# Tracked rock crawler, 1:12, radio-controlled

**Who and why**
- Sold under our toy brand to children from 8 years up and their parents.
- Our wheeled crawlers bog down in gravel, snow and long grass. This one runs on four track units, and the owner can swap them for our existing tyre wheels.

**Volume and cost**
- 60,000 a year, made under contract.
- US$24 ex works, without handset and charger.

**Must fit**
- Wheel hubs: hexagon, 7 mm across flats, with a centre screw.
- Our 4.8 V, 700 mAh battery pack: 58.2 × 52 × 14.6 mm, with a 22 × 5.2 × 10.2 mm plug. It is unplugged for charging.
- Our 2.4 GHz handset, which has the steering trim.

**Targets**
- At most 380 × 260 × 200 mm with the tracks straight, and 1.3 kg with battery.
- At least 25 mm clear under the axles.
- 2 km/h on a level floor; short climbs at 30°.
- 0.3 h of mixed driving on a charge.
- With one corner on a 40 mm block, all four tracks still press on the ground.
- Steers at least 20° each way, lock to lock in 0.5 s even at a standstill, and straightens when the stick is released.
- A blocked or knocked track must not break the steering.

**Looks and safety**
- An off-road buggy with an exposed tube frame and thin body panels.
- EN 71-1 and EN 62115: no sharp edges; the battery is reached only with a tool, and its fastener can't get lost.

**The maker**
- A contract toy moulder with a small press shop.
- Moulds may have side slides, but no unscrewing or collapsible cores.
- Hand assembly with power screwdrivers: no welding, no adjusting of gears.

The designer's answer:

Directions: x to the vehicle's left, y rearward, z up from the floor.

**What the brief asks in newtons**

I size for the 1.3 kg limit, although my working mass is 1,000 g.
- A 30° climb takes 1.3 × 9.81 × 0.5 = 6.4 N.
- The belts' own drag is up to 64 N mm an axle, an estimate to be tested.
- A corner on a 40 mm block twists the axles against each other by asin(40/192) = 12°.

**Decisions**

1. **A motor on each of two rigid axles.** One central motor would need two jointed shafts and two bevel drives, and the battery already fills the middle. It would also have to give 6.4 × 24.2 + 2 × 64 = 283 N mm. The motor I can afford stalls at 321 N mm after its gears, or 289 after a bevel stage. With two motors, each axle needs 141 of 321 N mm. There is no differential: both tracks of an axle turn together, which saves parts.

2. **Five rollers in each track unit.** A triangle with two rollers on the ground meets a stone with a blunt corner. I raise the end idlers' axes to 38 mm above the floor, so the belt runs up at 44° from three road rollers. The sprocket sits on the wheel hub, 52 mm up, which also gives the ground clearance. Each unit rocks 20° either way, then meets a rib on the front knuckle or the rear axle's end.

3. **A soft belt with little stretch.** The belt is TPE of Shore A 60 to 65, 40 mm wide. It is moulded 317.6 mm long for a path of 322.4, a stretch of 1.5 %. More tension would cost torque on the dry roller pins. Two rows of inner lugs drive it, and the rollers run between them, so no flanges are needed.

4. **Three spur stages to each axle.** 10:36, 10:34 and 12:36 make 36.7:1. Stall torque is 12 × 36.7 × 0.9³ = 321 N mm. Without load the shaft turns at 327 rpm; at 152 mm of belt a turn that is 3.0 km/h. Module 0.5 serves the first two stages, 0.7 the last. Brass pinions press on the motor shafts. Acetal runs on nylon, since unlike plastics wear each other less. Fixed pins and moulded seats set the centres, so nobody adjusts a mesh.

5. **Drive through the kingpins.** At the front, a T-shaped ball end turns in a slotted cup, with its centre on the kingpin axis. It passes 25° of lock with two mouldings, where a universal joint needs a cross and pins.

6. **A position servo for steering.** A centring spring strong enough to straighten standing tracks would fight the motor on every turn. Instead a potentiometer reads the angle and the controller drives to it, straight ahead included. At 1.0 kg the front tracks scrub with 5 N × 0.9 × 44 mm = 198 N mm. The 130-size motor, through 320:1, gives 210 N mm lasting. The arm swings 62° at 244°/s without load.

7. **A clutch and two lugs protect the gears.** A detent clutch behind the first stage slips at about 9 N mm, an estimate; steering asks 3.3 there at 1.0 kg and the stalled motor gives 14.4. Lugs on the axle stop the knuckles at full lock, so a knock ends in the axle case. The tie bar, 5 × 3.7 mm and 118 mm between eyes, is glass-filled nylon: π²EI/L² gives about 80 N at 5,500 MPa, against about 40 N at clutch slip. Plain nylon at 1,500 MPa would buckle near 20 N.

8. **Springs at both axles.** One pivoting and one rigid axle would be cheaper, but the body would tilt the full 12° whenever the rigid axle climbed. With both sprung, each takes about 6°. That moves the widest strut foot 49 × sin 6° = 5.1 mm; the struts extend 7 mm and compress 11. Each spring pushes 1.5 N at rest and, at 0.17 N/mm, still 0.6 N there. Four nylon links locate each axle; the upper pair converges toward the axle and the lower pair toward the tub, and both take side loads, so no cross link is needed. The struts are dry, without dampers, to save cost.

9. **One tub, two rooms.** The battery lies under a deck and the board on top of it. The tub is 64 mm square for the 58.2 mm pack. A waisted M3 screw in a brass insert closes the door and stays in it when undone.

10. **A moulded cage with sheet panels.** A frame of bent wire would need welding. Two ABS halves carry every tube of the side frames, 4.4 mm thick. Bonnet and roof are 1.0 mm aluminium and the side panels 1.2 mm, thick enough to be tumbled until no edge cuts.

11. **Leads laid in with their plugs on.** Notches at the case splits take the leads, so nobody solders at the line. A motor plug is 9.4 mm across its diagonal and passes the tub's 10 mm holes; a slit grommet follows, with a cable tie behind it. The leads loop to the axles to follow their travel.

**Making it, 60,000 a year**
- *ABS, injection moulded:* tub, battery door, board cover, pods, cockpit, cage, windscreen frame, grille, nose bar, guard, axle cases, steering box, track plates, strut tubes. Walls are about 1.6 mm, most faces have 0.6° of draft, and screws cut their own threads.
- *Nylon, moulded:* knuckles, links, shaft ends, motor plates, strut caps and feet, steering arm, some gears. Tie bar and drag link are glass-filled.
- *Acetal, moulded:* sprockets, rollers, bushes, pivot balls, the other gears.
- *TPE, moulded:* belts, stripped off a two-part core.
- *Metal:* turned and hobbed brass pinions; sawn hexagon shafts; headed strut rods; coiled springs; pressed or stamped aluminium panels.
- *Board:* two-layer FR4, etched and fitted with its parts.
- *Bought:* motors, pack, potentiometer, switch, plugs, pins, screws, door insert, foam strips, grommets, cable ties.

**Putting it together**
1. Press on the pinions. Lay motor, plate, pins and gears in each motor case and close it with the gear case.
2. Snap in the bushes, pass the shaft through and fit its ends.
3. Fit knuckles, tie bar, guard and the finished steering box to the front axle.
4. Build the struts; snap the balls into the eyes of struts and links.
5. Fit switch, board, battery and door to the tub. Join the axles with links and struts, then plug in the leads and fit grommets, ties and the board's cover.
6. Close the cage round cockpit, windscreen frame and grille; add bonnet and roof; screw pods and body on from below.
7. Push the track units on the hubs and fit the centre screws.

For service, one screw frees a track unit or the battery door, and four free the body.

**Check against the brief**
- *Size:* met. 341 × 232 × 178 mm straight; 359 mm long at full lock.
- *Mass:* to be weighed. The pieces add up to an estimated 1.14 kg, above my working 1.0 kg.
- *Clearance:* met, 31.8 mm under the guard's screw heads.
- *Hubs, pack, handset:* the 7 mm hexagon and the pack's bay, 59 × 52.5 × 17.4 mm, are met; pairing is to be tested.
- *Speed:* about 2.4 km/h at 64 of 321 N mm; to be tested.
- *30° climb:* the torque suffices. It draws about 1.3 A a motor and the fuses hold 1.1 A, so a long climb may trip them; the brief asks only for short ones. To be tested.
- *0.3 h:* to be tested. It allows 2.3 A on average; 1 A a drive motor with constant steering is 2.4 A, slightly too much. The mixed average must be worked out; above 2.3 A, the belts' drag must come down.
- *40 mm block:* met, by the strut travel above.
- *Steering angle:* met, 25°. *Lock to lock:* about 0.36 s at 1.3 kg by calculation; to be tested. At that mass the arm needs 245 N mm, above the lasting 210 but below the clutch's 525, so the motor's heating is still to be calculated.
- *Straightening:* by the servo; to be tested.
- *Blocked or knocked track:* clutch and lugs are there; to be tested. Short of full lock, a knock slips the clutch only at 9 × 80 / 0.9³ = 988 N mm on the arm, which at worst loads the tie bar to nearly its 80 N. The bar must be thicker, and the gear teeth need a strength sum.
- *Gravel, snow, long grass:* to be tested. The motor cases and the board's cover have open vents, so the board needs a coating against meltwater, and the motor cases' vents a fine mesh against grit.
- *Looks:* met by cage and panels. *EN 71-1, EN 62115:* to be tested.
- *Moulds:* no thread is moulded, so no core unscrews; release without collapsible cores is to be checked part by part.
- *Cost:* not costed; quotes must be added up against US$24 before release. Brushed motors, no differential, dry struts and identical track units serve it.

Trade-offs I accept: the body may bounce, and each strut eye hangs on one screw. A track held fast at full power may jump its lugs; this stays open, and deeper lugs may be needed.

design.py (build123d, millimetres) builds the pieces and their assembly, and ends with product, the parts list, where each made piece names the folder of its shop programs. Its other words: bodies: what moves as one, the first standing still; joins: how the copies of a body hold; joints: a tree, each at 0 in the pose drawn; stops: copies that meet at the end of a range; loops: pins that close a linkage; couples: gears, screws, belts and cables; rolls: how it runs on the floor; springs: their two ends; cables: drawn only; order: each copy with the way it comes from, and how far; show: about six seconds of the product at work; along: threaded on before the wire is fixed; yearly: how many are made in a year; spec: the ratings, loads, sizes and flows of such a product; drives: what moves each axis. Part 1 of 4:

FILE: design.py
"""RC tracked rock crawler, about 1:12."""
import functools
from math import acos, atan2, cos, degrees, dist, hypot, pi, prod, radians, sin, sqrt, tan

from build123d import *


# Mouldings and screws
WALL = 1.6
DRAFT = 0.6
COVE, ROOM_CORNER = WALL / 2, 1.4  # inside corners: where walls meet a floor, and between walls at a room's mouth
SHUT_OFF = 3  # the lean of faces on which the halves of a mould shut
PILOT, CLEAR, BOSS = 2.0, 2.8, 5.4  # for 2.6 mm tapping screws
SMALL_PILOT, SMALL_CLEAR, SMALL_BOSS = 1.55, 2.2, 4.4  # for 2 mm tapping screws
WASHER_HEAD_D = 8

# Stance
AXLE_Y, AXLE_Z = 102, 52
TRACK_X, KINGPIN_X = 96, 59
STEER, LOCK = 19, 25
ROCK = 20

# Track unit: origin on the hub, in the belt's middle, +x outboard
BELT_W, BELT_T, TREAD_H, ROWS = 40, 2, 2, 36
DRIVE_LUG_X, DRIVE_LUG_W, DRIVE_LUG_H = (9, 13.4), 3.4, 2.8  # two rows inside the belt
SPROCKET_R, SPROCKET_TEETH, SPROCKET_HALF, JOURNAL_D = 23.2, 17, 13.7, 12
SPROCKET_WALL, ROLLER_WALL = 2, 1.4  # web and rim, which meet in a radius of half the wall
ROLLER_R, ROLLER_HALF, ROLLER_PIN_D, ROLLER_PIN_L = 12.5, 8.5, 3, 30
BELT_BITE, IDLER_BITE = 1, 0.6  # the belt is this much smaller than its wheels and its two end idlers: 317.6 on a path of 322.4, a stretch of 1.5 %
BELT_SHORE = (60, 65)  # Shore A of the belt's compound; a harder one runs too tight for the motors
IDLER, ROAD_PITCH = (52, -14), 28.5
ROAD_Z = ROLLER_R - BELT_BITE + BELT_T + TREAD_H - AXLE_Z
ROLLERS = [(-IDLER[0], IDLER[1]), (-ROAD_PITCH, ROAD_Z), (0, ROAD_Z), (ROAD_PITCH, ROAD_Z), IDLER]
RIM_CLEAR, LOBE_CLEAR = 3.5, 1.3  # from the taut belt to the plates' rims: along the runs, and round each wheel
PLATE_IN, PLATE_OUT, PLATE_HUB, PLATE_BOSS = 14.2, 16, 9, 10
TRACK_POSTS = [(-31, -7.5), (31, -7.5)]
HUB_AF, HUB_CORNER, HUB_SEAT, HUB_END = 7, 0.6, 80.1, 89.8  # the wheel hexagon
BARREL_R, BARREL_END, STOP_RIB_W, STOP_RIB_R = 11.3, 79.7, 4, 14.2

# Gears, as (teeth, module, shift)
PINION, FIRST_WHEEL, SECOND_WHEEL = (10, 0.5, 0.3), (36, 0.5, -0.3), (34, 0.5, -0.3)
LAST_PINION, OUTPUT_WHEEL = (12, 0.7, 0.3), (36, 0.7, -0.3)
STEER_WHEEL, SECTOR_WHEEL = (40, 0.5, -0.3), (50, 0.5, -0.3)
BACKLASH = 0.08
STAGES = [(PINION, FIRST_WHEEL), (PINION, SECOND_WHEEL), (LAST_PINION, OUTPUT_WHEEL)]
STEER_STAGES = [(PINION, STEER_WHEEL)] * 3 + [(PINION, SECTOR_WHEEL)]
CENTRES, STEER_CENTRES = ([(a[0] + b[0]) * a[1] / 2 for a, b in train] for train in (STAGES, STEER_STAGES))
RATIOS, STEER_RATIOS = ([b[0] / a[0] for a, b in train] for train in (STAGES, STEER_STAGES))
PINION_L, MOTOR_SHAFT_D, PINION_GRIP = 5, 2, 0.02  # the bore is this much under the motor's plain shaft
FIRST_FACES, SECOND_FACES, OUTPUT_FACE, OUTPUT_JOURNAL = (3, 8.2), (3.5, 10.9), 5.2, 7.2
CLUTCH_FACES, MIDDLE_FACES, STEER_FACES = (3, 7.4), (3.5, 8), (3.5, 11.5)
GEAR_PIN_D, GEAR_BORE, COVER_PIN_HOLE = 2, 2.15, 2.14  # the steering case sets the pins' places, and the cover slips over them

# Axle: origin on the shaft's middle, +y toward the chassis
MOTOR_AT = (20.5, 28)
MOTOR_FACE, GEAR_FACE = -11.8, -14.3  # the two sides of the motor plate
MOTOR_WALL, GEAR_WALL, GEAR_STEP = 24.5, -32.6, -25.5
CASE_NOSE, CASE_HALF, CASE_BACK, CASE_NECK, CASE_TOP = -16.5, 17.8, 32.4, 8.6, 42.2
CASE_SCREWS, BOSS_TIES, CASE_EAR = [(-11, 12.3), (-11, -12.3), (20, -11.5)], (135, -135, -68), (35.6, 30)
FIRST_X, SECOND_X, OUTPUT_X = -15.1, -18.7, -24
FIRST_PIN, SECOND_PIN = (-12.9, 12), (-11.4, 20)  # start and length
SHAFT_AF, FRONT_SHAFT_HALF, REAR_SHAFT_HALF = 4, 46, 86.6
SHAFT_THREAD, SHAFT_DRILL = (2.5, 5.8), (2.05, 7.2)  # diameter and depth, in both ends of the rear shaft
LEAD_NOTCH_Z, PLINTH_Z = 12.5, 42.4
SHROUD_X, BRACKET_X, BRACKET_Y, BRACKET_Z = 37, 52, 12.5, -15
BUSH_D, BUSH_L, BUSH_FLANGE, BUSH_BARB, SHANK_D, END_PLAY = 11, 6, 1, 0.35, 8, 0.3
FRONT_BUSH_X, REAR_BUSH_X = 47, 74.8
BEAM_ROOT, BEAM_W, BEAM_IN, BEAM_OUT = 22, 14.6, 13, 17.3
WEB_T, GUSSET = 4, [(46, 7.4), (54.4, 11.6)]  # the yoke's web runs on under each arm, up to the knuckle's boss
KNUCKLE_HALF, KINGPIN_D, KINGPIN_L, KINGPIN_THREAD = 13.2, 4, 2.4, 5.5
KNUCKLE_ARM, ARM_HALF, TIE_POST_D, TIE_POST_Z, TIE_T, TIE_W = 23, 1.8, 5.2, -5.8, 3.7, 5
ARM_EDGE = [(-3.5, -6), (-4.5, -27.5)]  # the inboard edge of a knuckle's arm, which meets a lug at full lock
TRUNNION_D, CUP_SLOT = 3, 4.1  # the slot at its mouth; it is 3.8 wide at the trunnion
GUARD_SCREW, GUARD_SEAT, GUARD_GRIP, GUARD_BACK, GUARD_WINDOW = (21, -19.6), -16.4, 6.5, -17, -27.5
GUARD_RIBS, GUARD_RIB_PITCH, GUARD_RIB_W = 9, 4.8, 3.8
GUARD_HEAD_ROOM = 5.6  # under the skid the two outer ribs give way to the screws' heads
BOX_SCREW, BOX_SEAT = (36, -1), 31

# Steering box, in the front axle's frame: places are (x, z), depths are y
BOX_FRONT, BOX_REAR, BOX_CAP = -22, 5.2, -33.6
BOX_RIGHT, BOX_LEFT, BOX_BOTTOM, BOX_TOP, BARREL_OUT = -29, 11, 18.4, 50.5, 12.1
HOOD_HALF, HOOD_TOP, HOOD_FRONT = 12, 54.6, -12
CAP_EAR_R, CAP_EAR_ANGLE = 12.2, 135
STEER_MOTOR_AT, STEER_MOTOR_FACE, MOTOR_PLAY, MOTOR_SEAT, SECTOR_AT = (18, 30.5), -3.7, 0.03, 2.4, (-21.5, 33.5)
CLUTCH_Y, CLUTCH_RISE, MIDDLE_GEAR_Y, STEER_GEAR_Y, STEER_GEAR_DROP, SECTOR_Y = 3, 2.3, -0.6, -4.9, 10.7, -9
STEER_PIN_Y, STEER_PIN_L, LAST_PIN_L = 5.8, 20, 26
COVER_SCREWS, CORNER_SCREW, CORNER_SINK = [(13.4, 44.4), (-26, 21.4)], (-24.7, 46.2), 1.2  # two from behind, one from the front
MOTOR_WIRES_X, SENSOR_WIRES_X, BOX_WIRES_Z = 8.4, -8, 50.8
SECTOR_SHAFT_D, SECTOR_AF, SECTOR_FACE, SECTOR_HALF, SECTOR_JOURNAL, SECTOR_END = 6.6, 5.4, 7.4, 46.8, 3, -26.8
SENSOR, SENSOR_Y, SENSOR_ROTOR, SENSOR_SHAFT = (11, 12, 2.1), 2.3, 6, (4, 3.5)  # a hollow-shaft potentiometer for a 4 mm D shaft, 3.5 over the flat
ARM_L, ARM_POSE, ARM_EYE_Y, DRAG_EYE_Z, DRAG_POST_L, DRAG_SEAT_D = 19, 22, -29, 11, 4.8, 6.8
CLUTCH_WEB, CLUTCH_R, CLUTCH_ARM, CLUTCH_BITE, CLUTCH_FLANK, CLUTCH_NOTCHES = 1.8, 7.6, 0.8, 0.35, 25, 8
CLUTCH_GATE_R, GATE_GROOVE = 2.6, (1.4, 0.6)  # where the clutch pinion is gated, and the wheel's groove for the vestige

# Suspension: ball centres on the left side; the axle's in its own frame, the chassis's at the front
BALL_D, BALL_HALF, BALL_NECK, SHOULDER_D, SHOULDER_L = 7, 4.2, 5.1, 3.3, 8.6  # each ball turns on a screw's shoulder
GATE_FLAT = 0.5  # a flat on each ball keeps the gate's vestige clear of the eye
EYE_D, EYE_HALF, EYE_LIP, LINK_LEAD = 10, 2, 1.35, 6.5
LOWER_AXLE, LOWER_TUB = (46, 24, 0), (31, -39, 80)
UPPER_AXLE, UPPER_TUB = (10.8, 22, 48.5), (19, -39, 104)
FRONT_FOOT, REAR_FOOT, FRONT_TOWER = (42, 14, 12.5), (49, 14, 12.5), (35, -53, 123)
STRUT_IN, STRUT_OUT = 11, 7
CAP_D, CAP_START, SPRING_TOP, TUBE_D, TUBE_START, TUBE_END, GUIDE_L = 13, 9, 21, 9.5, 12, 40, 3.5
ROD_D, ROD_HEAD_D, ROD_HEAD_H, ROD_GRIP = 3, 5, 1.5, 8
FOOT_SEAT, SPRING_WIRE, COIL_OUTER, COIL_COUNT, COIL_FREE = 11.5, 0.7, 11.8, 9, 45  # 0.17 N/mm; 1.5 N a strut carries the chassis

# Chassis, in the product's frame
TUB_HALF, TUB_BOTTOM, TUB_SPLIT, TUB_TOP, ROOM_HALF, BAY_HALF = 32, 74, 101, 127, 30.3, 30.1
DOOR_Z, DECK_Z, BOARD_Z, COVER_Z = 75.5, 94.5, 100, 123
PACK, PACK_Y, PACK_ROOM = (58.2, 52, 14.6), -3.6, 59  # four of the largest AA cells (IEC R6, 14.5 x 50.5) in their sleeve
FOAM, FOAM_X = (8, 40, 4), 21  # the pack squeezes two strips by 30 %; the socket's slack lies between them
DOOR_SCREW, DOOR_TABS, DOOR_LUG, DOOR_HOLE = (21, 26.6), (-12, 12), (6.2, 4.4), 2.5
WAIST_D, WAIST_L, INSERT = 2.2, WALL + DOOR_LUG[1], (4, 4)  # a captive M3 screw in a heat-set insert
PLUG, PLUG_AT, PLUG_PITCH, DECK_SLOT, SLACK_R = (22, 5.2, 10.2), (-5, 26.2), 5, (-9, 22), 11.5  # XT30, on edge at the bay's mouth
BOARD, BOARD_Y, BOARD_HOLES = (52, 35, 1.2), -2, [(-22.5, -14.3), (22.5, 14.3)]
SUPPLY_PLUG, MOTOR_PLUG = (7.9, 8.5, 13, 3.96, 2), (7.4, 5.8, 9.8, 2.5, 2)  # JST VH and XH: size, pitch and poles
SWITCH_PLUG, SENSOR_PLUG = (4.5, 3.5, 5.8, 1.5, 2), (6, 3.5, 5.8, 1.5, 3)  # JST ZH
SUPPLY_AT, MOTOR_PLUGS, AERIAL_AT, AERIAL_L = (-15, 11.5), [(-11, -13), (9, -13), (-1, -13)], (23, 2), 31  # on the board
SWITCH_AT, SENSOR_AT = (3, 15.1), (17.5, -13)  # on the board
REST_AT, REST_D = (-1.5, 12.5), 3  # a post under the board takes the push on the switch and supply plugs
COVER_POST, SWITCH_Z, SWITCH_EARS, SWITCH_TRAVEL = 26, 115.5, 17, 4
FRONT_WIRES_Z, REAR_WIRES_Z = 114, 104
SUPPLY_LEAD_D, LEAD_D, THIN_LEAD_D, SIGNAL_LEAD_D = 1.7, 1.3, 1, 0.8  # 20, 22, 26 and 30 AWG
GROMMET_HOLE, GROMMET_Y, TIE_Y = 10, 31.6, 25.7  # the plugs pass the bare hole, and the slit grommet follows
TOWER_WEB = 17  # it ends above the head of the upper link's screw
SHELF_X, SHELF_T, BODY_POST, POD_SCREW_Y = 40.7, 2, (36.4, 23), -8
POD_X, POD_Y, POD_BOTTOM = 45, (-17, 54), 72
POD_NOTCH = (3.5, 8, 2)  # length, height and radius: the rear lower link swings through it when the axle rolls

# Body, in the product's frame
TUBE, SIDE_X, PANEL_X = 4.4, 43.5, 46
SHEET, PANEL_T = 1, 1.2  # bonnet and roof, and the side panels: stiff enough to be tumbled until no edge cuts
FLOOR_Z, FLOOR_HALF, DASH_TOP, REAR_DECK_TOP, SEAT_X = 129, 40.5, 147, 140, 19.5
ROOF_AT, ROOF_TILT, ROOF_SCREWS = (0, 16, 176.1), -6, [(35, 0), (34.5, 39), (28.5, 73)]
BONNET_AT, BONNET_TILT, BONNET_SCREWS = (0, -84, 155.3), -1.5, [(29.5, 0), (35, 55)]
PANEL_SCREWS, THROUGH_SCREWS = [(-39, 140), (46, 133)], [(-16, 135), (70, 136)]
PANEL_BEND_Y, PANEL_BEND, PANEL_BEND_R = 76, 14, 2
PANEL_EDGE = [(-46, 145, 1), (-15, 142, 2), (8, 128.5, 4), (34, 134, 4), (42, 141, 3), (101, 139.5, 2), (99, 124, 3), (81, 123, 3),
              (73, 129, 4), (65, 131, 5), (57, 124, 6), (53, 113, 6), (43, 103, 3), (-21, 104.5, 3), (-45, 137, 3)]
NOSE, CHIN, COWL, BROW, TAIL = (39, -94, 147.3), (30, -94, 134.5), (42, -19, 152.5), (36, 8, 169), (37, 100, 136)
LUG_FACE = [(NOSE[1], NOSE[2] + 4), (NOSE[1] + 3, NOSE[2] + 9)]  # the slanted front of the grille's lugs, as (y, z)
PEG_D, PEG_L, SOCKET_L, SPIGOT_D, SPIGOT_L, CAGE_PILOT_L = 2.6, 3, 3, 4.2, 1.3, 8.5
BONNET_OVAL, SEAT_RIB_PITCH = (30, 19), 4.6
LAMP, LAMP_D, HEADLAMP = (8.4, -109, 144), 14.5, (24.5, 142.5)


# ---------------------------------------------------------------- sketches and features
PLANES = {"X": Plane.YZ, "Y": Plane.XZ, "Z": Plane.XY}  # sketch axes: (y, z), (x, z), (x, y)


def polar(r, angle, centre=(0, 0)):
    return centre[0] + r * cos(radians(angle)), centre[1] + r * sin(radians(angle))


def bearing(a, b):
    return degrees(atan2(b[1] - a[1], b[0] - a[0]))


def between(a, ra, b, rb):
    """The point ra from a and rb from b, on the left of the way from a to b."""
    d = dist(a, b)
    return polar(ra, bearing(a, b) + degrees(acos((ra**2 + d**2 - rb**2) / (2 * ra * d))), a)


def slope(length, angle=DRAFT):
    return abs(length) * tan(radians(angle))


def mirrored(points):
    """A whole outline from its half on +x."""
    return list(points) + [(-p[0], *p[1:]) for p in reversed(points) if p[0]]


def both(points):
    return [(s * p[0], *p[1:]) for p in points for s in (1, -1)]


def outline(points, r=0):
    """A polygon; a third number on a point is that corner's radius."""
    if sum(a[0] * b[1] - b[0] * a[1] for a, b in zip(points, [*points[1:], points[0]])) < 0:
        points = points[::-1]
    with BuildSketch() as sketch:
        Polygon(*[p[:2] for p in points], align=None)
        for p in points:
            if radius := p[2] if len(p) > 2 else r:
                fillet(sketch.vertices().sort_by_distance((*p[:2], 0))[0], radius)
    return sketch.sketch


def block(u0, u1, v0, v1, r=0):
    return outline([(u0, v0), (u1, v0), (u1, v1), (u0, v1)], r)


def discs(d, *centres):
    with BuildSketch() as sketch:
        with Locations(*map(tuple, centres or [(0, 0)])):
            Circle(d / 2)
    return sketch.sketch


def hexagon(af, r=0):
    return outline([polar(af / sqrt(3), 60 * k) for k in range(6)], r)


def wrap(wheels, grow=0):
    """The arcs of a band round circles that are listed anticlockwise: (centre, radius, from angle, sweep)."""
    leave = [bearing(a, b) - degrees(acos((ra - rb) / dist(a, b))) for (a, ra), (b, rb) in zip(wheels, [*wheels[1:], wheels[0]])]
    return [(c, r + grow, leave[k - 1], (leave[k] - leave[k - 1]) % 360) for k, (c, r) in enumerate(wheels)]


def hull(wheels, grow=0):
    arcs = wrap(wheels, grow)
    with BuildSketch() as sketch:
        with BuildLine():
            for (c, r, start, sweep), (c2, r2, start2, _) in zip(arcs, [*arcs[1:], arcs[0]]):
                CenterArc(c, r, start, sweep)
                Line(polar(r, start + sweep, c), polar(r2, start2, c2))
        make_face()
    return sketch.sketch


def inset(shape, by):
    with BuildSketch() as sketch:
        add(shape)
        offset(amount=-by)
    return sketch.sketch


def eased(shape, r=ROOM_CORNER):
    """The plan of a room with all its corners rounded."""
    return inset(inset(shape, r), -r)


def plane_at(axis, at):
    return PLANES[axis].offset(-at if axis == "Y" else at)


def prism(sketch, axis, start, end, draft=0):
    """The sketch carried along an axis; with draft it narrows toward the end."""
    solids = []
    for face in sketch.faces():
        face = face if face.normal_at().Z > 0 else -face
        solid = Solid.extrude(face, (0, 0, abs(end - start)))
        if draft:
            solid = solid.draft([f for f in solid.faces() if abs(f.normal_at().Z) < 0.5], Plane.XY, draft)
        solids.append(plane_at(axis, start) * (solid if (end > start) != (axis == "Y") else solid.mirror(Plane.XY)))
    return solids


def hollow(sketch, axis, mouth, floor, draft=DRAFT, cove=COVE):
    """The room in a moulding: a drafted prism that is rounded where its walls meet its floor."""
    room = prism(sketch, axis, mouth, floor, draft)[0]
    ends = room.faces().sort_by(getattr(Axis, axis))
    return room.fillet(cove, ends[-1 if floor > mouth else 0].edges()) if cove else room


def coved(solids, z):
    """The solids as one, with a cove round the foot of all that stands on their level face at z."""
    whole = solids[0].fuse(*solids[1:]).solid()
    level = whole.faces().filter_by_position(Axis.Z, z - 0.01, z + 0.01).sort_by(SortBy.AREA)[-1]
    return whole.fillet(COVE, [edge for foot in level.inner_wires() for edge in foot.edges()])


def pad(sketch, axis, start, end, draft=0):
    add(prism(sketch, axis, start, end, draft))


def pocket(sketch, axis, start, end, draft=0):
    add(prism(sketch, axis, start, end, draft), mode=Mode.SUBTRACT)


def turned(profile, axis="Z", centres=((0, 0),), mode=Mode.ADD):
    """Revolves points (radius, place along the axis, corner radius) about each centre."""
    section = Plane.XZ * outline([(p[0], -p[1] if axis == "Y" else p[1], *p[2:]) for p in profile])
    solid = revolve(section, Axis.Z, mode=Mode.PRIVATE).solid()
    solids = [PLANES[axis] * Pos(*c) * solid for c in centres]
    if mode != Mode.PRIVATE:
        add(solids, mode=mode)
    return solids


def hole(d, axis, mouth, end, centres=((0, 0),), lead=0.3, grips=False):
    """A cored hole with a lead-in; a deep one has draft, unless it grips a pin or bears on one."""
    way, r = (1 if end > mouth else -1), d / 2
    taper = slope(end - mouth) / 2 if abs(end - mouth) > 3 and not grips else 0
    turned([(0, mouth), (r + taper + lead, mouth), (r + taper, mouth + way * lead), (r - taper, end), (0, end)], axis, centres, Mode.SUBTRACT)


def boss(d, axis, foot, tip, centres=((0, 0),)):
    """A round boss with draft, d across at its foot, where it runs into the wall with a cove."""
    r, rim, buried = d / 2, d / 2 + COVE + 0.1, foot - (COVE if tip > foot else -COVE)
    turned([(0, buried), (rim, buried), (rim, foot), (r, foot, COVE), (r - slope(tip - foot), tip), (0, tip)], axis, centres)


def rod(a, b, d, mode=Mode.ADD):
    way = Vector(b) - Vector(a)
    add(Solid.make_cylinder(d / 2, way.length, Plane(a, z_dir=way)), mode=mode)


def tubes(runs, d=TUBE):
    """Round bars along each run of points, with a knot at each point."""
    for point in dict.fromkeys(p for run in runs for p in run):
        add(Pos(*point) * Rot(20, 35, 0) * Solid.make_sphere(d / 2 + 0.2))
    for run in runs:
        for a, b in zip(run, run[1:]):
            rod(a, b, d)


def toothed(gear):
    """An involute spur gear, 20 degrees, with a tooth on +x."""
    teeth, module, shift = gear
    pitch = teeth * module / 2
    base, tip, root = pitch * cos(radians(20)), pitch + (1 + shift) * module, pitch - (1.25 - shift) * module
    involute = lambda r: tan(acos(base / r)) - acos(base / r)
    half = lambda r: degrees((pi / 2 * module + 2 * shift * module * tan(radians(20)) - BACKLASH / 2) / (2 * pitch) + involute(pitch) - involute(max(r, base)))
    low = max(base, root)
    radii = [low, low + 0.4 * (tip - low), tip]
    edges = []
    for k in range(teeth):
        at, after = 360 * k / teeth, 360 * (k + 1) / teeth
        for s in (-1, 1):
            edges.append(Edge.make_three_point_arc(*[polar(r, at + s * half(r)) for r in radii]))
            if root < low:
                edges.append(Edge.make_line(polar(root, at + s * half(low)), polar(low, at + s * half(low))))
        edges.append(Edge.make_line(polar(tip, at - half(tip)), polar(tip, at + half(tip))))
        edges.append(Edge.make_line(polar(root, at + half(low)), polar(root, after - half(low))))
    return Face(Wire(edges))


def meshing(stages, centres, last):
    """The angles at which the gears of a train stand, from the motor's pinion on, when the output gear stands at last."""
    angles = [last]
    for k in reversed(range(len(stages))):
        line = bearing(centres[k + 1], centres[k])
        angles.insert(0, line + 180 + (180 + (line - angles[0]) * stages[k][1][0]) / stages[k][0][0])
    return angles


# ---------------------------------------------------------------- places worked out from the sizes
BELT_WHEELS = [((0, 0), SPROCKET_R), *[(c, ROLLER_R) for c in ROLLERS if c[0]]]
FREE_BELT = [(c, r - (IDLER_BITE if c[1] == IDLER[1] else BELT_BITE)) for c, r in BELT_WHEELS]  # its inner face, as moulded
FIRST_AT = (MOTOR_AT[0], MOTOR_AT[1] - CENTRES[0])
SECOND_AT = between(FIRST_AT, CENTRES[1], (0, 0), CENTRES[2])
CLUTCH_AT = polar(STEER_CENTRES[0], 180 - CLUTCH_RISE, STEER_MOTOR_AT)
STEER_GEAR_AT = polar(STEER_CENTRES[3], -STEER_GEAR_DROP, SECTOR_AT)
MIDDLE_GEAR_AT = between(STEER_GEAR_AT, STEER_CENTRES[2], CLUTCH_AT, STEER_CENTRES[1])
SECTOR_MID = bearing(SECTOR_AT, STEER_GEAR_AT)
FRONT, REAR = Pos(0, -AXLE_Y, AXLE_Z), Pos(0, AXLE_Y, AXLE_Z) * Rot(0, 0, 180)
ROOF, BONNET = Pos(*ROOF_AT) * Rot(ROOF_TILT, 0, 0), Pos(*BONNET_AT) * Rot(BONNET_TILT, 0, 0)


def point(frame, *p):
    return tuple((frame * Pos(*p)).position)


STRUT_L = dist(point(FRONT, *FRONT_FOOT), FRONT_TOWER)
REAR_TOWER = (FRONT_TOWER[0], AXLE_Y - REAR_FOOT[1] - sqrt(STRUT_L**2 - (REAR_FOOT[0] - FRONT_TOWER[0]) ** 2 - (FRONT_TOWER[2] - AXLE_Z - REAR_FOOT[2]) ** 2), FRONT_TOWER[2])
SPRING_L = STRUT_L - FOOT_SEAT - SPRING_TOP
ROD_HEAD_AT = TUBE_END - GUIDE_L - STRUT_OUT  # its underside, from the upper eye
FOOT_TOP = STRUT_L - TUBE_END - STRUT_IN  # from the lower eye
ROD_L = STRUT_L - FOOT_TOP + ROD_GRIP - ROD_HEAD_AT
LOWER_CRANK, UPPER_CRANK = LOWER_AXLE[0] - LOWER_TUB[0], UPPER_AXLE[0] - UPPER_TUB[0]
LOWER_L, UPPER_L = (dist(point(FRONT, *a)[1:], b[1:]) for a, b in ((LOWER_AXLE, LOWER_TUB), (UPPER_AXLE, UPPER_TUB)))
KNUCKLES = [FRONT * Pos(s * KINGPIN_X, 0, 0) * Rot(0, 0, STEER) for s in (1, -1)]
ARM_EYE_AT = polar(ARM_L, ARM_POSE - 90, SECTOR_AT)
DRAG_ENDS = point(KNUCKLES[1], 0, -KNUCKLE_ARM, DRAG_EYE_Z), point(FRONT, ARM_EYE_AT[0], ARM_EYE_Y, ARM_EYE_AT[1])
DRAG_L = dist(*DRAG_ENDS)


def arm_angle(steer):
    """Where the steering arm stands when the knuckles stand at that angle."""
    x, y = polar(KNUCKLE_ARM, steer - 90, (-KINGPIN_X, 0))
    return 90 + bearing(SECTOR_AT, between(SECTOR_AT, ARM_L, (x, DRAG_EYE_Z), sqrt(DRAG_L**2 - (y - ARM_EYE_Y) ** 2)))


# ---------------------------------------------------------------- track unit
def belt_rows():
    """A frame on the belt's inner face for each row of lugs: x across, z outward. The first row is on top."""
    arcs, runs = wrap(FREE_BELT, BELT_T / 2), []
    for (c, r, start, sweep), (c2, r2, start2, _) in zip(arcs, [*arcs[1:], arcs[0]]):
        runs += [(r * radians(sweep), c, r, start, sweep), (dist(polar(r, start + sweep, c), polar(r2, start2, c2)), c, r, start + sweep, 0)]
    length, frames = sum(run[0] for run in runs), []
    for row in range(ROWS):
        s = (runs[0][0] / 2 + row * length / ROWS) % length
        for size, c, r, start, sweep in runs:
            if s <= size:
                break
            s -= size
        angle = start + sweep * s / size
        y, z = polar(0 if sweep else s, angle + 90, polar(r - BELT_T / 2, angle, c))
        frames.append(Plane((0, y, z), x_dir=(1, 0, 0), z_dir=(0, *polar(1, angle))))
    return frames


def tread_bar(x0, x1, teeth):
    """A cross bar of the tread with its row of studs."""
    root, bar, top, step = BELT_T - 0.5, BELT_T + TREAD_H / 2, BELT_T + TREAD_H, (x1 - x0 - 1.4) / (teeth - 1)
    studs = [(x0 + k * step + dx, z) for k in range(teeth) for dx, z in ((0, bar), (0, top), (1.4, top), (1.4, bar))]
    return prism(outline([(x0, root), *studs[1:-1], (x1, root)]), "Y", -0.9, 0.9)


def tread_block(points):
    return [solid for s in (1, -1) for solid in prism(outline([(s * x, y) for x, y in points]), "Z", BELT_T - 0.7, BELT_T + 0.75 * TREAD_H)]


def make_belt():
    """At its free length, so it lies a little deep in each wheel. It is moulded in this outline and not as a round ring"""
    shoulder = tread_block([(14.5, 2.6), (14.5, 0.8), (19.4, -1.2), (19.4, 0.8)])
    patterns = [tread_bar(2.3, 16, 5) + tread_bar(-16, -2.3, 5),
                tread_bar(4.2, 12, 3) + tread_bar(-12, -4.2, 3) + shoulder + tread_block([(4.4, 0.5), (5.4, 0.5), (5.4, 2.8), (4.4, 2.8)]),
                tread_bar(-8.1, 8.1, 5) + shoulder + tread_block([(6.9, 0.5), (7.9, 0.5), (7.9, 2.8), (6.9, 2.8)])]
    lug = outline(mirrored([(DRIVE_LUG_W / 2, 0.5), (DRIVE_LUG_W / 2 - 0.6, -DRIVE_LUG_H)]))
    lugs = [solid for s in (1, -1) for solid in prism(lug, "X", s * DRIVE_LUG_X[0], s * DRIVE_LUG_X[1])]
    with BuildPart() as belt:
        pad(hull(FREE_BELT, BELT_T), "X", -BELT_W / 2, BELT_W / 2)
        pocket(hull(FREE_BELT), "X", -BELT_W / 2, BELT_W / 2)
        add([frame * solid for k, frame in enumerate(belt_rows()) for solid in patterns[k % 3] + lugs])
    return belt.part


def make_sprocket():
    half, seat, floor, lean = SPROCKET_HALF, HUB_SEAT - TRACK_X, HUB_END - TRACK_X, slope(SPROCKET_HALF)
    j, shoulder, rim, web = JOURNAL_D / 2, PLATE_HUB - 0.2, SPROCKET_R - SPROCKET_WALL, SPROCKET_WALL / 2
    with BuildPart() as sprocket:
        turned([(0, seat), (j - 0.4, seat), (j - 0.08, seat + 0.4), (j, -shoulder, 0.4), (7, -shoulder), (7.1, -web, web), (rim, -web, web), (rim + lean, -half), (SPROCKET_R - lean, -half), (SPROCKET_R, 0),
                (SPROCKET_R - lean, half), (rim + lean, half), (rim, web, web), (7.1, web, web), (7, shoulder), (j, shoulder, 0.4), (j - 0.1, 17.6), (j - 0.5, 18), (0, 18)], "X")
        notch = outline(mirrored([(1.9, rim - 1), (2.4, SPROCKET_R + 1)]))  # the belt's lugs enter from outside
        for s in (1, -1):
            add([Rot(360 * k / SPROCKET_TEETH, 0, 0) * prism(notch, "X", s * half, s * (DRIVE_LUG_X[0] - 0.4), DRAFT)[0] for k in range(SPROCKET_TEETH)], mode=Mode.SUBTRACT)
        pocket(hexagon(HUB_AF + 0.1, HUB_CORNER), "X", seat, floor, DRAFT)
        hole(7.4, "X", 18, floor + 2.2)
        hole(CLEAR, "X", floor + 2.2, floor)
    return sprocket.part


def make_roller():
    hub, lean, bore = PLATE_BOSS - 0.2, slope(ROLLER_HALF), ROLLER_PIN_D / 2 + 0.1
    rim, web = ROLLER_R - ROLLER_WALL, ROLLER_WALL / 2
    half = [(bore + lean, hub - 0.3), (bore + 0.4, hub), (2.85, hub), (3, web, web), (rim, web, web), (rim + lean, ROLLER_HALF), (ROLLER_R - lean, ROLLER_HALF)]
    with BuildPart() as roller:
        turned([(bore - 0.01, 0), *half, (ROLLER_R, 0), *[(r, -x, *cove) for r, x, *cove in reversed(half)]], "X")
    return roller.part


def track_plate(s):
    """What both plates share, added to the part in hand; s is 1 for the outer plate and -1 for the inner."""
    face = s * PLATE_OUT
    pad(hull(BELT_WHEELS, -RIM_CLEAR), "X", s * PLATE_IN, face)
    pad(discs(2 * (ROLLER_R - LOBE_CLEAR), *ROLLERS), "X", s * PLATE_IN, face)
    pad(discs(2 * (SPROCKET_R - LOBE_CLEAR)), "X", s * PLATE_IN, face)
    turned([(9.5, face), (11, face), (10.7, face + s), (9.9, face + s)], "X", ROLLERS)  # the wheel rims in relief
    turned([(0, face), (3, face), (2.4, face + 1.4 * s), (0, face + 1.4 * s)], "X", ROLLERS)
    for way in (1, -1):
        pad(outline([(way * 12, 2), (way * 36.5, -3.8, 2), (way * 35, -12.6, 2), (way * 10.5, -7)]), "X", face, face + 1.4 * s, 8)
    pad(discs(6, *ROLLERS), "X", s * PLATE_IN, s * PLATE_BOSS, DRAFT)
    pad(discs(JOURNAL_D + 3.6), "X", s * PLATE_IN, s * PLATE_HUB, DRAFT)
    hole(ROLLER_PIN_D + 0.04, "X", s * PLATE_BOSS, s * (ROLLER_PIN_L / 2 + 0.1), ROLLERS)


def make_outer_plate():
    with BuildPart() as plate:
        track_plate(1)
        turned([(0, PLATE_OUT), (14.6, PLATE_OUT), (14, 18), (9, 18), (8.4, 17), (0, 17)], "X")
        pad(discs(2.6, *[polar(11.5, 22.5 + 45 * k) for k in range(8)]), "X", 18, 18.9, 10)  # dummy bolts
        pad(discs(6.4, *TRACK_POSTS), "X", PLATE_IN, 0, DRAFT)
        pad(discs(4.4, *TRACK_POSTS), "X", 0, -1)  # spigots
        hole(JOURNAL_D + 0.2, "X", PLATE_HUB, 17)
        hole(PILOT, "X", -1, 8, TRACK_POSTS)
        hole(3.4, "X", PLATE_OUT + 1.4, 8, TRACK_POSTS)
    return plate.part


def make_inner_plate():
    gap = ROCK - 90, -90 - ROCK
    with BuildPart() as plate:
        track_plate(-1)
        turned([(0, -PLATE_OUT), (STOP_RIB_R + 0.3, -PLATE_OUT), (STOP_RIB_R, -19.5), (0, -19.5)], "X")  # the collar rides on the axle's end
        turned([(0, -PLATE_OUT), (BARREL_R + 0.15, -PLATE_OUT), (BARREL_R + 0.2, -19), (BARREL_R + 0.7, -19.5), (0, -19.5)], "X", mode=Mode.SUBTRACT)
        ends = [polar(STOP_RIB_W / 2, a + turn, polar(r, a)) for a, turn, radii in ((gap[0], 90, (5, 17)), (gap[1], -90, (17, 5))) for r in radii]
        pocket(outline(ends), "X", -19.5, -PLATE_OUT)  # its gap is the rocking stop
        pad(discs(8.4, *TRACK_POSTS), "X", -PLATE_IN, 0, DRAFT)
        hole(JOURNAL_D + 0.2, "X", -PLATE_HUB, -PLATE_OUT)
        hole(5.4, "X", -PLATE_OUT - 1.4, -3, TRACK_POSTS)
        pocket(discs(4.55, *TRACK_POSTS), "X", 0, -1)
        pocket(discs(CLEAR, *TRACK_POSTS), "X", 0, -3)
    return plate.part


# ---------------------------------------------------------------- axle cases
def case_outline():
    return outline([(CASE_NOSE, -CASE_HALF, 7), (22, -CASE_HALF, 8), (CASE_BACK, -6, 8), (CASE_BACK, CASE_TOP, 7), (CASE_NECK, CASE_TOP, 7),
                    (CASE_NECK, CASE_HALF, 1), (CASE_NOSE, CASE_HALF, 7)])


def gear_step():
    return outline([(13, 13.8, 3), (45, 13.8), (45, 55), (-5, 55), (-5, 31.8)])


def case_room(s):
    """The room in the motor case (s = 1), or in the gear case (s = -1), which is shallower behind its step. It leaves the screw bosses standing in the wall."""
    split, inner = (MOTOR_FACE, MOTOR_WALL - WALL) if s > 0 else (GEAR_FACE, GEAR_WALL + WALL)
    r = (4.3 if s > 0 else BOSS / 2) - slope(inner - split)
    plan = eased(inset(case_outline(), WALL) - [hull([(at, r), (polar(5, way, at), r + 1)]) for at, way in zip(CASE_SCREWS, BOSS_TIES)])
    if s > 0:
        return hollow(plan, "X", split, inner)
    deep = prism(plan, "X", split, inner, DRAFT)[0] - prism(inset(gear_step(), -WALL), "X", GEAR_WALL, split, DRAFT)
    return deep.fillet(COVE, deep.faces().sort_by(Axis.X)[0].edges()) + hollow(plan, "X", split, GEAR_STEP + WALL)


def lock_lug(s):
    """A knuckle's arm meets its slanted end, so that a knock on a track doesn't reach the steering box"""
    a, b = (polar(hypot(*p), bearing((0, 0), p) - LOCK, (KINGPIN_X, 0)) for p in ARM_EDGE)
    face = [(a[0] + (b[0] - a[0]) * (y - a[1]) / (b[1] - a[1]), y) for y in (-9.5, -15)]
    plan = [(BEAM_ROOT, -5), (FRONT_BUSH_X - 0.5, -5), (FRONT_BUSH_X - 0.5, -7.2), *face, (BEAM_ROOT, -15)]
    return prism(block(-13.8, -6, -ARM_HALF, ARM_HALF), "X", s * BEAM_ROOT, s * KINGPIN_X, DRAFT)[0] & prism(outline([(s * x, y) for x, y in plan]), "Z", -3, 3)[0]


def tower_room():
    """The room over the plinth of the upper links' tower: a wedge from the split, which the mould's core fills."""
    return prism(block(UPPER_AXLE[1] - 6, UPPER_AXLE[1] + 6, PLINTH_Z, 60), "X", MOTOR_FACE, 0, SHUT_OFF)[0]


def lead_notch():
    """Open to the split, so that the motor goes in with its leads and plug on; the motor plate closes it"""
    return prism(block(CASE_BACK - 2.4, CASE_BACK + 1, LEAD_NOTCH_Z - 1.5, LEAD_NOTCH_Z + 1.5), "X", MOTOR_FACE, MOTOR_FACE + 1.5)[0]


def shroud(s):
    """The case's upper front corner runs on as a thin wall, from the yoke's beam down to the lock lug."""
    split, end = (MOTOR_FACE, MOTOR_WALL) if s > 0 else (GEAR_FACE, GEAR_WALL)
    corner = prism(case_outline(), "X", split, s * SHROUD_X, DRAFT)[0] & prism(block(CASE_NOSE - 2, -5.5, -0.5, CASE_HALF + 2), "X", split, s * SHROUD_X, DRAFT)[0]
    return corner - prism(inset(case_outline(), WALL + 0.1), "X", s * SHROUD_X, end, DRAFT)


def axle_end(s, steered):
    """The yoke of a steered axle or the tube of a plain one, added to the case in hand."""
    root, wall = s * BEAM_ROOT, MOTOR_WALL if s > 0 else GEAR_WALL
    if steered:
        tip = KINGPIN_X + BEAM_W / 2 - slope(KINGPIN_X - BEAM_ROOT) - 0.1
        nose = block(-tip, tip, -tip + KINGPIN_X, tip - KINGPIN_X, tip - KINGPIN_X - 0.01)
        corners = prism(block(s * KINGPIN_X, s * (tip + 1), -10, 10), "Z", -20, 20)[0] - prism(nose, "Z", -20, 20)
        for up in (1, -1):
            add(prism(block(-BEAM_W / 2, BEAM_W / 2, up * BEAM_IN, up * BEAM_OUT, 1), "X", root, s * tip, DRAFT)[0] - corners)
        half = [(BEAM_ROOT, BEAM_IN + 1), (GUSSET[1][0], BEAM_IN + 1), *reversed(GUSSET)]
        web = outline([(s * x, z) for x, z in half] + [(s * x, -z) for x, z in reversed(half)])
        add(prism(block(-WEB_T / 2, WEB_T / 2, -BEAM_OUT, BEAM_OUT), "X", root, s * KINGPIN_X, DRAFT)[0] & prism(web, "Y", -WEB_T, WEB_T)[0])
        boss(BUSH_D + 4.4 - 2 * slope(wall - root), "X", wall, s * FRONT_BUSH_X)
        add(lock_lug(s))
        add(shroud(s))
    else:
        boss(2 * (BARREL_R + slope(BARREL_END - abs(wall))), "X", wall, s * BARREL_END)
        wide = STOP_RIB_W / 2 + slope(BARREL_END - BEAM_ROOT)
        pad(block(-wide, wide, -STOP_RIB_R - slope(BARREL_END - BEAM_ROOT), -9), "X", root, s * BARREL_END, DRAFT)
        y, z, t = BRACKET_Y, BRACKET_Z, 2  # the block under the link's post
        pad(outline([(-1, z), (y, z, 2.5), (y, 0), (y - t, 0), (y - t, z + t, 0.8), (-1, z + t)]), "X", root, s * BRACKET_X, DRAFT)


def axle_case(s, steered):
    """One half of an axle: s = 1 holds the motor, s = -1 the gears."""
    split, end = (MOTOR_FACE, MOTOR_WALL) if s > 0 else (GEAR_FACE, GEAR_WALL)
    inner, foot = end - s * WALL, FRONT_FOOT if steered else REAR_FOOT
    with BuildPart() as case:
        pad(case_outline(), "X", split, end, DRAFT)
        if s < 0:
            pocket(gear_step(), "X", GEAR_WALL, GEAR_STEP, DRAFT)
        axle_end(s, steered)
        for (x, *at), root in ((foot, (7.4, 6.6)), (LOWER_AXLE, (7, 0))):  # ball posts, each with a rib to the tube
            pad(discs(7.4, at), "X", s * BEAM_ROOT, s * (x - BALL_HALF), DRAFT)
            pad(hull([(root if not steered or not root[1] else (4.5, 4), 1.1), (at, 1.1)]), "X", s * BEAM_ROOT, s * (x - BALL_HALF - 4), DRAFT)
        if s > 0:  # the tower for both upper links
            face, lug = UPPER_AXLE[0] - BALL_HALF, UPPER_AXLE[1:]
            add(prism(block(lug[0] - 1.8, lug[0] + 1.8, CASE_TOP - 1, PLINTH_Z + 1.5), "X", split, 0, DRAFT)[0] - tower_room())
            for way in (1, -1):
                pad(block(lug[0] - 1.5, lug[0] + 1.5, CASE_TOP - 1, lug[1]), "X", 0, way * face, DRAFT)
                pad(discs(6.6, lug), "X", 0, way * face, DRAFT)
            for way in (1, -1):
                hole(PILOT, "X", way * face, 0, [lug], 0.2)
        pad(hull([((CASE_BACK - 2.8, CASE_EAR[1]), 2.8), (CASE_EAR, 2.8)]), "X", split, split + (3 if s > 0 else -8), DRAFT)
        if steered:
            pad(block(GUARD_SCREW[1] - 3, CASE_NOSE + 1, GUARD_SEAT + 0.3, GUARD_SEAT + GUARD_GRIP, 1), "X", split, s * (GUARD_SCREW[0] + 3.4), DRAFT)
        add(case_room(s), mode=Mode.SUBTRACT)
        if s > 0:
            boss(11, "X", inner, MOTOR_FACE + MOTOR_280["body"] + 0.05, [MOTOR_AT])
            hole(MOTOR_280["boss"] + 0.15, "X", MOTOR_FACE + MOTOR_280["body"] + 0.05, inner, [MOTOR_AT])
            for side in (1, -1):  # ribs on the motor's flats
                for z in (-4, 4):
                    flat = MOTOR_AT[0] + side * MOTOR_280["flats"] / 2
                    pad(block(flat, flat + side * 1.6, MOTOR_AT[1] + z - 0.8, MOTOR_AT[1] + z + 0.8), "X", inner, 4, DRAFT)
            turned([(8.6, end), (10, end), (9.7, end + 0.8), (8.9, end + 0.8)], "X", [MOTOR_AT])
            for z, half in ((-6.6, 3), (-2.2, 3.2), (2.2, 3.2), (6.6, 3)):  # vents
                pocket(block(MOTOR_AT[0] - half, MOTOR_AT[0] + half, MOTOR_AT[1] + z - 1, MOTOR_AT[1] + z + 1, 0.9), "X", end, inner)
            add(lead_notch(), mode=Mode.SUBTRACT)
            hole(5.5, "X", end, split + 3, CASE_SCREWS, 0.1)
            pocket(discs(CLEAR, *CASE_SCREWS, CASE_EAR), "X", split, split + 3)
        else:
            hole(PILOT, "X", split, split - 14, CASE_SCREWS)
            hole(PILOT, "X", split, split - 8, [CASE_EAR])
            boss(22.6, "X", inner, OUTPUT_X - OUTPUT_FACE - 0.2)  # thrust ring of the output gear
            pad(discs(5, SECOND_AT), "X", inner, SECOND_X - SECOND_FACES[1] - 0.2)
            pad(discs(4.6, FIRST_AT), "X", GEAR_STEP - 0.8, FIRST_X - FIRST_FACES[1] - 0.2)
            hole(GEAR_PIN_D, "X", FIRST_X - FIRST_FACES[1] - 0.2, FIRST_PIN[0] - FIRST_PIN[1] - 0.1, [FIRST_AT], grips=True)
            hole(GEAR_PIN_D, "X", SECOND_X - SECOND_FACES[1] - 0.2, SECOND_PIN[0] - SECOND_PIN[1] - 0.1, [SECOND_AT], grips=True)
        mouth = inner if s > 0 else OUTPUT_X - OUTPUT_FACE - 0.2
        if steered:
            seat, wide = s * (FRONT_BUSH_X - BUSH_L), BUSH_D / 2 + BUSH_BARB + 0.1
            turned([(0, mouth), (wide + slope(seat - mouth), mouth), (wide, seat), (BUSH_D / 2 + slope(BUSH_L), seat), (BUSH_D / 2, s * FRONT_BUSH_X), (0, s * FRONT_BUSH_X)], "X", mode=Mode.SUBTRACT)
            post = (s * BOX_SCREW[0], BOX_SCREW[1])
            pad(discs(5.8, post), "Z", BEAM_IN + 2, BOX_SEAT, DRAFT)
            hole(PILOT, "Z", BOX_SEAT, BEAM_OUT + 1, [post])
            pad(discs(5, (s * GUARD_SCREW[0], GUARD_SCREW[1])), "Z", GUARD_SEAT + 1, GUARD_SEAT)
            hole(PILOT, "Z", GUARD_SEAT, GUARD_SEAT + GUARD_GRIP, [(s * GUARD_SCREW[0], GUARD_SCREW[1])], grips=True)
            for up in (1, -1):
                pocket(discs(KINGPIN_D + 0.15, (s * KINGPIN_X, 0)), "Z", up * BEAM_IN, up * BEAM_OUT)
                pocket(discs(7.4, (s * KINGPIN_X, 0)), "Z", up * BEAM_OUT, up * (KNUCKLE_HALF + KINGPIN_L - 0.15))
                pocket(block(s * 42, s * 53, -4, 4, 3), "Z", up * BEAM_OUT, up * (KNUCKLE_HALF + KINGPIN_L - 0.15))
        else:
            x, r, bore = s * REAR_BUSH_X, BARREL_R - WALL, BUSH_D / 2
            turned([(0, mouth), (r + slope(BARREL_END - abs(mouth)), mouth), (r + 0.07, x - s * 1.8, COVE), (bore + 1.8, x - s * 1.8, COVE), (bore + 1.7, x - s * BUSH_L), (bore, x - s * BUSH_L),
                    (bore, x), (r - 0.06, x, COVE), (r, s * BARREL_END), (0, s * BARREL_END)], "X", mode=Mode.SUBTRACT)
        for x, *at in (foot, LOWER_AXLE):
            hole(PILOT, "X", s * (x - BALL_HALF), s * (x - BALL_HALF - 7), [at])
            if x - BALL_HALF - 8 > abs(inner):
                hole(3.4, "X", s * BEAM_ROOT, s * (x - BALL_HALF - 8), [at])
    return case.part


def make_front_motor_case():
    return axle_case(1, True)


def make_front_gear_case():
    return axle_case(-1, True)


def make_rear_motor_case():
    return axle_case(1, False)


def make_rear_gear_case():
    return axle_case(-1, False)


def half_moon(at, away_from):
    """A thrust pad on the side of a pin that the neighbouring wheel leaves free."""
    way = bearing(away_from, at)
    return outline([polar(2.6, way + a, at) for a in (-90, -50, 0, 50, 90)], 0.5)


def make_motor_plate():
    with BuildPart() as plate:
        pad(case_outline(), "X", GEAR_FACE, MOTOR_FACE)
        pad(hull([((CASE_BACK - 2.8, CASE_EAR[1]), 2.8), (CASE_EAR, 2.8)]), "X", GEAR_FACE, MOTOR_FACE)
        nose, floor, back = CASE_NOSE + WALL + 0.1, CASE_HALF - WALL - 0.1, CASE_BACK - WALL - 0.1
        for lip in ((nose, nose + 1.2, -6, 6), (-5, 12, -floor, 1.2 - floor), (-5, 5, floor - 1.2, floor), (back - 1.2, back, -2, 5)):  # lips that centre both cases
            pad(block(*lip), "X", GEAR_FACE - 1.2, MOTOR_FACE + 1.2)
        pad(discs(5, FIRST_AT), "X", GEAR_FACE, FIRST_X + 0.2)
        pad(half_moon(SECOND_AT, FIRST_AT), "X", GEAR_FACE, SECOND_X + 0.2, DRAFT)
        pad(discs(5, SECOND_AT), "X", MOTOR_FACE, SECOND_PIN[0] + 1.2)
        pocket(discs(GEAR_PIN_D, FIRST_AT), "X", FIRST_X, FIRST_PIN[0] + 0.1)
        pocket(discs(GEAR_PIN_D, SECOND_AT), "X", SECOND_X, SECOND_PIN[0] + 0.1)
        hole(MOTOR_280["boss"] + 0.1, "X", MOTOR_FACE, GEAR_FACE, [MOTOR_AT])
        hole(OUTPUT_JOURNAL + 0.2, "X", GEAR_FACE, MOTOR_FACE, lead=0.2)
        pocket(discs(CLEAR, *CASE_SCREWS, CASE_EAR), "X", GEAR_FACE, MOTOR_FACE)
    return plate.part


def guard_floor(y, below=0):
    """A point of the skid, which has draft toward the front."""
    return y, GUARD_SEAT - below - (y - GUARD_SCREW[1]) * tan(radians(DRAFT))


def guard_side():
    return outline([(GUARD_BACK, 5), (-44, 4.4, 4), (-44, -4, 9), (*guard_floor(-28, WALL), 12), guard_floor(GUARD_BACK, WALL)])


def guard_plan():
    return outline(mirrored([(30, 5), (28.6, -37, 2), (20, -47)]))


def guard_room():
    room = prism(outline([(-10, 3.6), (-42.4, 2.8, 2.4), (-42.4, -3.3, 7.4), (*guard_floor(-27.4), 10.4), guard_floor(-10)]), "X", -30, 30)[0]
    return room & prism(inset(guard_plan(), WALL), "Z", -20, 10)[0]


def guard_window():
    """The tie bar passes here."""
    return prism(block(-32, 32, GUARD_SEAT + 3, 3), "Y", GUARD_BACK, GUARD_WINDOW, SHUT_OFF)


def guard_head_rooms():
    """The plan of the flat round each screw's head, open to the rear edge."""
    r = GUARD_HEAD_ROOM / 2
    with BuildSketch() as rooms:
        for x, y in both([GUARD_SCREW]):
            add(hull([((x, y), r), ((x, GUARD_BACK), r)]))
    return rooms.sketch

def make_guard():
    head_rooms = prism(guard_head_rooms(), "Z", -20, GUARD_SEAT)
    with BuildPart() as guard:
        pad(guard_side(), "X", -30, 30)
        add(prism(guard_plan(), "Z", -20, 10), mode=Mode.INTERSECT)
        rib = outline([(-36, 4.4), (-44.9, 4.2, 3.4), (-44.9, -4.4, 10), (*guard_floor(-28.3, WALL + 0.9), 12), guard_floor(GUARD_BACK, WALL + 0.9), (GUARD_BACK, -15)])
        for k in range(GUARD_RIBS):
            x = GUARD_RIB_PITCH * (k - GUARD_RIBS // 2)
            add((prism(rib, "X", -30, 30)[0] - head_rooms) & prism(block(x - GUARD_RIB_W / 2, x + GUARD_RIB_W / 2, -30, 10), "Y", GUARD_BACK, -46, DRAFT)[0])
        for s in (1, -1):  # a bevelled rail along each upper edge
            pad(outline([(s * 25, 4), (s * 26, 6), (s * 27.6, 6), (s * 28.8, 4)]), "Y", GUARD_BACK, -37, 1.2)
        add(guard_room(), mode=Mode.SUBTRACT)
        add(guard_window(), mode=Mode.SUBTRACT)
        pocket(discs(CLEAR, *both([GUARD_SCREW])), "Z", -20, GUARD_SEAT + 1)
    return guard.part


# ---------------------------------------------------------------- gears and shafts
def make_pinion():
    with BuildPart() as pinion:
        pad(toothed(PINION), "Z", 0, PINION_L)
        pocket(discs(MOTOR_SHAFT_D - PINION_GRIP), "Z", 0, PINION_L)
    return pinion.part


def compound_gear(wheel, pinion, faces):
    with BuildPart() as gear:
        pad(toothed(wheel), "Z", 0, faces[0])
        turned([(2.4, 0), (6.6, 0), (6.4, faces[0] - WALL), (2.6, faces[0] - WALL)], mode=Mode.SUBTRACT)
        pad(toothed(pinion), "Z", faces[0], faces[1])
        hole(GEAR_BORE, "Z", 0, faces[1], lead=0.2, grips=True)
    return gear.part


def make_first_gear():
    return compound_gear(FIRST_WHEEL, PINION, FIRST_FACES)


def make_second_gear():
    return compound_gear(SECOND_WHEEL, LAST_PINION, SECOND_FACES)


def make_output_gear():
    """Its hub runs in the motor plate, which keeps the mesh when the long shaft bends."""
    shoulder, hub = OUTPUT_X - GEAR_FACE + 0.2, OUTPUT_X - MOTOR_FACE - 0.4
    with BuildPart() as gear:
        pad(toothed(OUTPUT_WHEEL), "Z", 0, OUTPUT_FACE)
        for face, floor in ((0, 1.6), (OUTPUT_FACE, OUTPUT_FACE - 1.6)):
            turned([(4.5, face), (9.4, face), (9.2, floor), (4.6, floor)], mode=Mode.SUBTRACT)
        turned([(0, 0), (4.5, 0), (4.5 - slope(shoulder), shoulder), (OUTPUT_JOURNAL / 2, shoulder), (OUTPUT_JOURNAL / 2, hub + 0.3), (OUTPUT_JOURNAL / 2 - 0.3, hub), (0, hub)])
        pocket(Rot(0, 0, 90) * hexagon(SHAFT_AF + 0.08 + 2 * slope(hub)), "Z", hub, 0, DRAFT)
        pocket(Rot(0, 0, 90) * hexagon(SHAFT_AF + 0.08), "Z", 0, OUTPUT_FACE)
    return gear.part


def make_front_shaft():
    with BuildPart() as shaft:
        pad(hexagon(SHAFT_AF), "X", -FRONT_SHAFT_HALF, FRONT_SHAFT_HALF)
    return shaft.part


def make_rear_shaft():
    with BuildPart() as shaft:
        pad(hexagon(SHAFT_AF), "X", -REAR_SHAFT_HALF, REAR_SHAFT_HALF)
        for s in (1, -1):
            for d, depth in (SHAFT_THREAD, SHAFT_DRILL):
                pocket(discs(d), "X", s * REAR_SHAFT_HALF, s * (REAR_SHAFT_HALF - depth))
    return shaft.part


def make_bush():
    """A clip bearing: its slit closes to let the barb through the seat, and the shaft then keeps it open."""
    r, bore, barb, back = BUSH_D / 2 - 0.04, SHANK_D / 2 + 0.12, BUSH_D / 2 + BUSH_BARB, -BUSH_L - 0.2
    with BuildPart() as bush:
        turned([(bore - 0.04, back - 1.4), (r - 0.3, back - 1.4), (barb, back - 0.3), (barb, back), (r, back), (r, 0), (6.8, 0), (6.8, BUSH_FLANGE),
                (bore + 0.3, BUSH_FLANGE), (bore + 0.04, BUSH_FLANGE - 0.3)], "X")
        pocket(outline([(3, -1.15), (8, -1.3), (8, 1.3), (3, 1.15)]), "X", back - 2, BUSH_FLANGE)
    return bush.part


def make_hub_adapter():
    """It slides on the shaft's hexagon; the screw draws it and the sprocket against the shaft's end."""
    collar, start, r = REAR_BUSH_X + BUSH_FLANGE + END_PLAY, REAR_BUSH_X - BUSH_L - 2, SHANK_D / 2
    with BuildPart() as adapter:
        turned([(0, start), (r - 0.4, start), (r - 0.08, start + 0.5), (r, collar), (5.5, collar), (5.45, HUB_SEAT), (0, HUB_SEAT)], "X")
        pad(hexagon(HUB_AF, HUB_CORNER), "X", HUB_SEAT, HUB_END, DRAFT)
        pocket(hexagon(SHAFT_AF + 0.1 + 2 * slope(REAR_SHAFT_HALF - start)), "X", start, REAR_SHAFT_HALF, DRAFT)
        hole(CLEAR, "X", HUB_END, REAR_SHAFT_HALF)
    return adapter.part


def make_t_end():
    """Origin at the ball, which lies on the kingpin's axis. It drives by its hexagon, and lies shut in between bush and cup."""
    collar, start, r = FRONT_BUSH_X + BUSH_FLANGE + END_PLAY - KINGPIN_X, FRONT_BUSH_X - BUSH_L - 4 - KINGPIN_X, SHANK_D / 2
    with BuildPart() as end:
        turned([(0, start), (r - 0.4, start), (r, start + 0.5), (r, collar), (5, collar), (5, collar + 1.5), (2.5, collar + 2.5), (2.5, 0), (0, 0)], "X")
        Sphere(3.5, rotation=(0, 90, 0))
        turned([(0, -5.7), (TRUNNION_D / 2, -5.7, 0.6), (TRUNNION_D / 2, 5.7, 0.6), (0, 5.7)])
        floor = FRONT_SHAFT_HALF - KINGPIN_X
        pocket(hexagon(SHAFT_AF + 0.2), "X", start, floor - 5, 1)
        pocket(hexagon(SHAFT_AF - 0.08), "X", floor - 5, floor)
        pocket(discs(2), "X", floor, collar + 1)
        pocket(discs(2), "X", 4, -1.5)
    return end.part


def cup_slot():
    return prism(block(-CUP_SLOT / 2, CUP_SLOT / 2, -8, 8), "X", -3, 4.4, SHUT_OFF)


def make_cup_stub():
    seat = HUB_SEAT - KINGPIN_X
    with BuildPart() as stub:
        turned([(0, -3), (6, -3), (5.88, 7.8), (4.6, 7.8), (4.45, seat), (0, seat)], "X")
        turned([(0, -3), (4.7, -3), (3.7, -1.4), (3.63, 4.2), (2.4, 5.4), (2.25, seat - 1), (0, seat - 1)], "X", mode=Mode.SUBTRACT)
        add(cup_slot(), mode=Mode.SUBTRACT)
        pad(hexagon(HUB_AF, HUB_CORNER), "X", seat, HUB_END - KINGPIN_X, DRAFT)
        hole(PILOT, "X", HUB_END - KINGPIN_X, seat - 1)
    return stub.part


# ---------------------------------------------------------------- steering
def knuckle(side):
    end, tip = BARREL_END - KINGPIN_X, (0, -KNUCKLE_ARM)
    with BuildPart() as part:
        turned([(0, -4), (7.8, -4), (BARREL_R, 2.5), (BARREL_R, end - 0.4), (BARREL_R - 0.4, end), (0, end)], "X")
        for up in (1, -1):
            pad(discs(7.4), "Z", 0, up * KNUCKLE_HALF, DRAFT)
        pad(outline([ARM_EDGE[0], (*ARM_EDGE[1], 4), (3.2, ARM_EDGE[1][1], 3), (6, -17, 6), (16, -12.5, 1), (16, -6)]), "Z", -ARM_HALF, ARM_HALF)
        pad(discs(TIE_POST_D, tip), "Z", -ARM_HALF, TIE_POST_Z, DRAFT)
        pad(block(8.5, end, -STOP_RIB_W / 2, STOP_RIB_W / 2), "Z", -BARREL_R + 0.5, -STOP_RIB_R)  # the track's rocking stop
        top = ARM_HALF if side > 0 else DRAG_EYE_Z + DRAG_POST_L / 2
        if side < 0:  # the drag link's post
            pad(discs(DRAG_SEAT_D, tip), "Z", ARM_HALF, top - DRAG_POST_L, DRAFT)
            pad(discs(TIE_POST_D + 0.04, tip), "Z", top - DRAG_POST_L, top, DRAFT)
        turned([(0, -4), (6.5, -4), (6.1, -3.4), (5.98, 8), (4.7, 8), (4.55, end), (0, end)], "X", mode=Mode.SUBTRACT)
        turned([(7, end), (9.7, end), (9.55, 9.6), (9.5, 5), (7.7, 5), (7.6, 9.6), (7.15, 10.4)], "X", mode=Mode.SUBTRACT)
        for up in (1, -1):
            hole(PILOT, "Z", up * KNUCKLE_HALF, up * (KNUCKLE_HALF - KINGPIN_THREAD - 0.6))
        hole(PILOT, "Z", TIE_POST_Z, 0, [tip], 0.2)
        hole(PILOT, "Z", top, 0, [tip], 0.2)
        if side < 0:
            mirror(about=Plane.YZ, mode=Mode.REPLACE)
    return part.part


def make_left_knuckle():
    return knuckle(1)


def make_right_knuckle():
    return knuckle(-1)


def make_tie_bar():
    """Glass-filled: it buckles at about 80 N, against 12 N from the tracks' pull and 38 N from the steering at its peak."""
    ends = both([(KINGPIN_X, 0)])
    with BuildPart() as bar:
        for up in (1, -1):
            pad(block(-KINGPIN_X, KINGPIN_X, -TIE_W / 2, TIE_W / 2), "Z", 0, up * TIE_T / 2, 2)
            pad(discs(10, *ends), "Z", 0, up * TIE_T / 2, 2)
        pocket(discs(TIE_POST_D + 0.2, *ends), "Z", -TIE_T, TIE_T)
    return bar.part
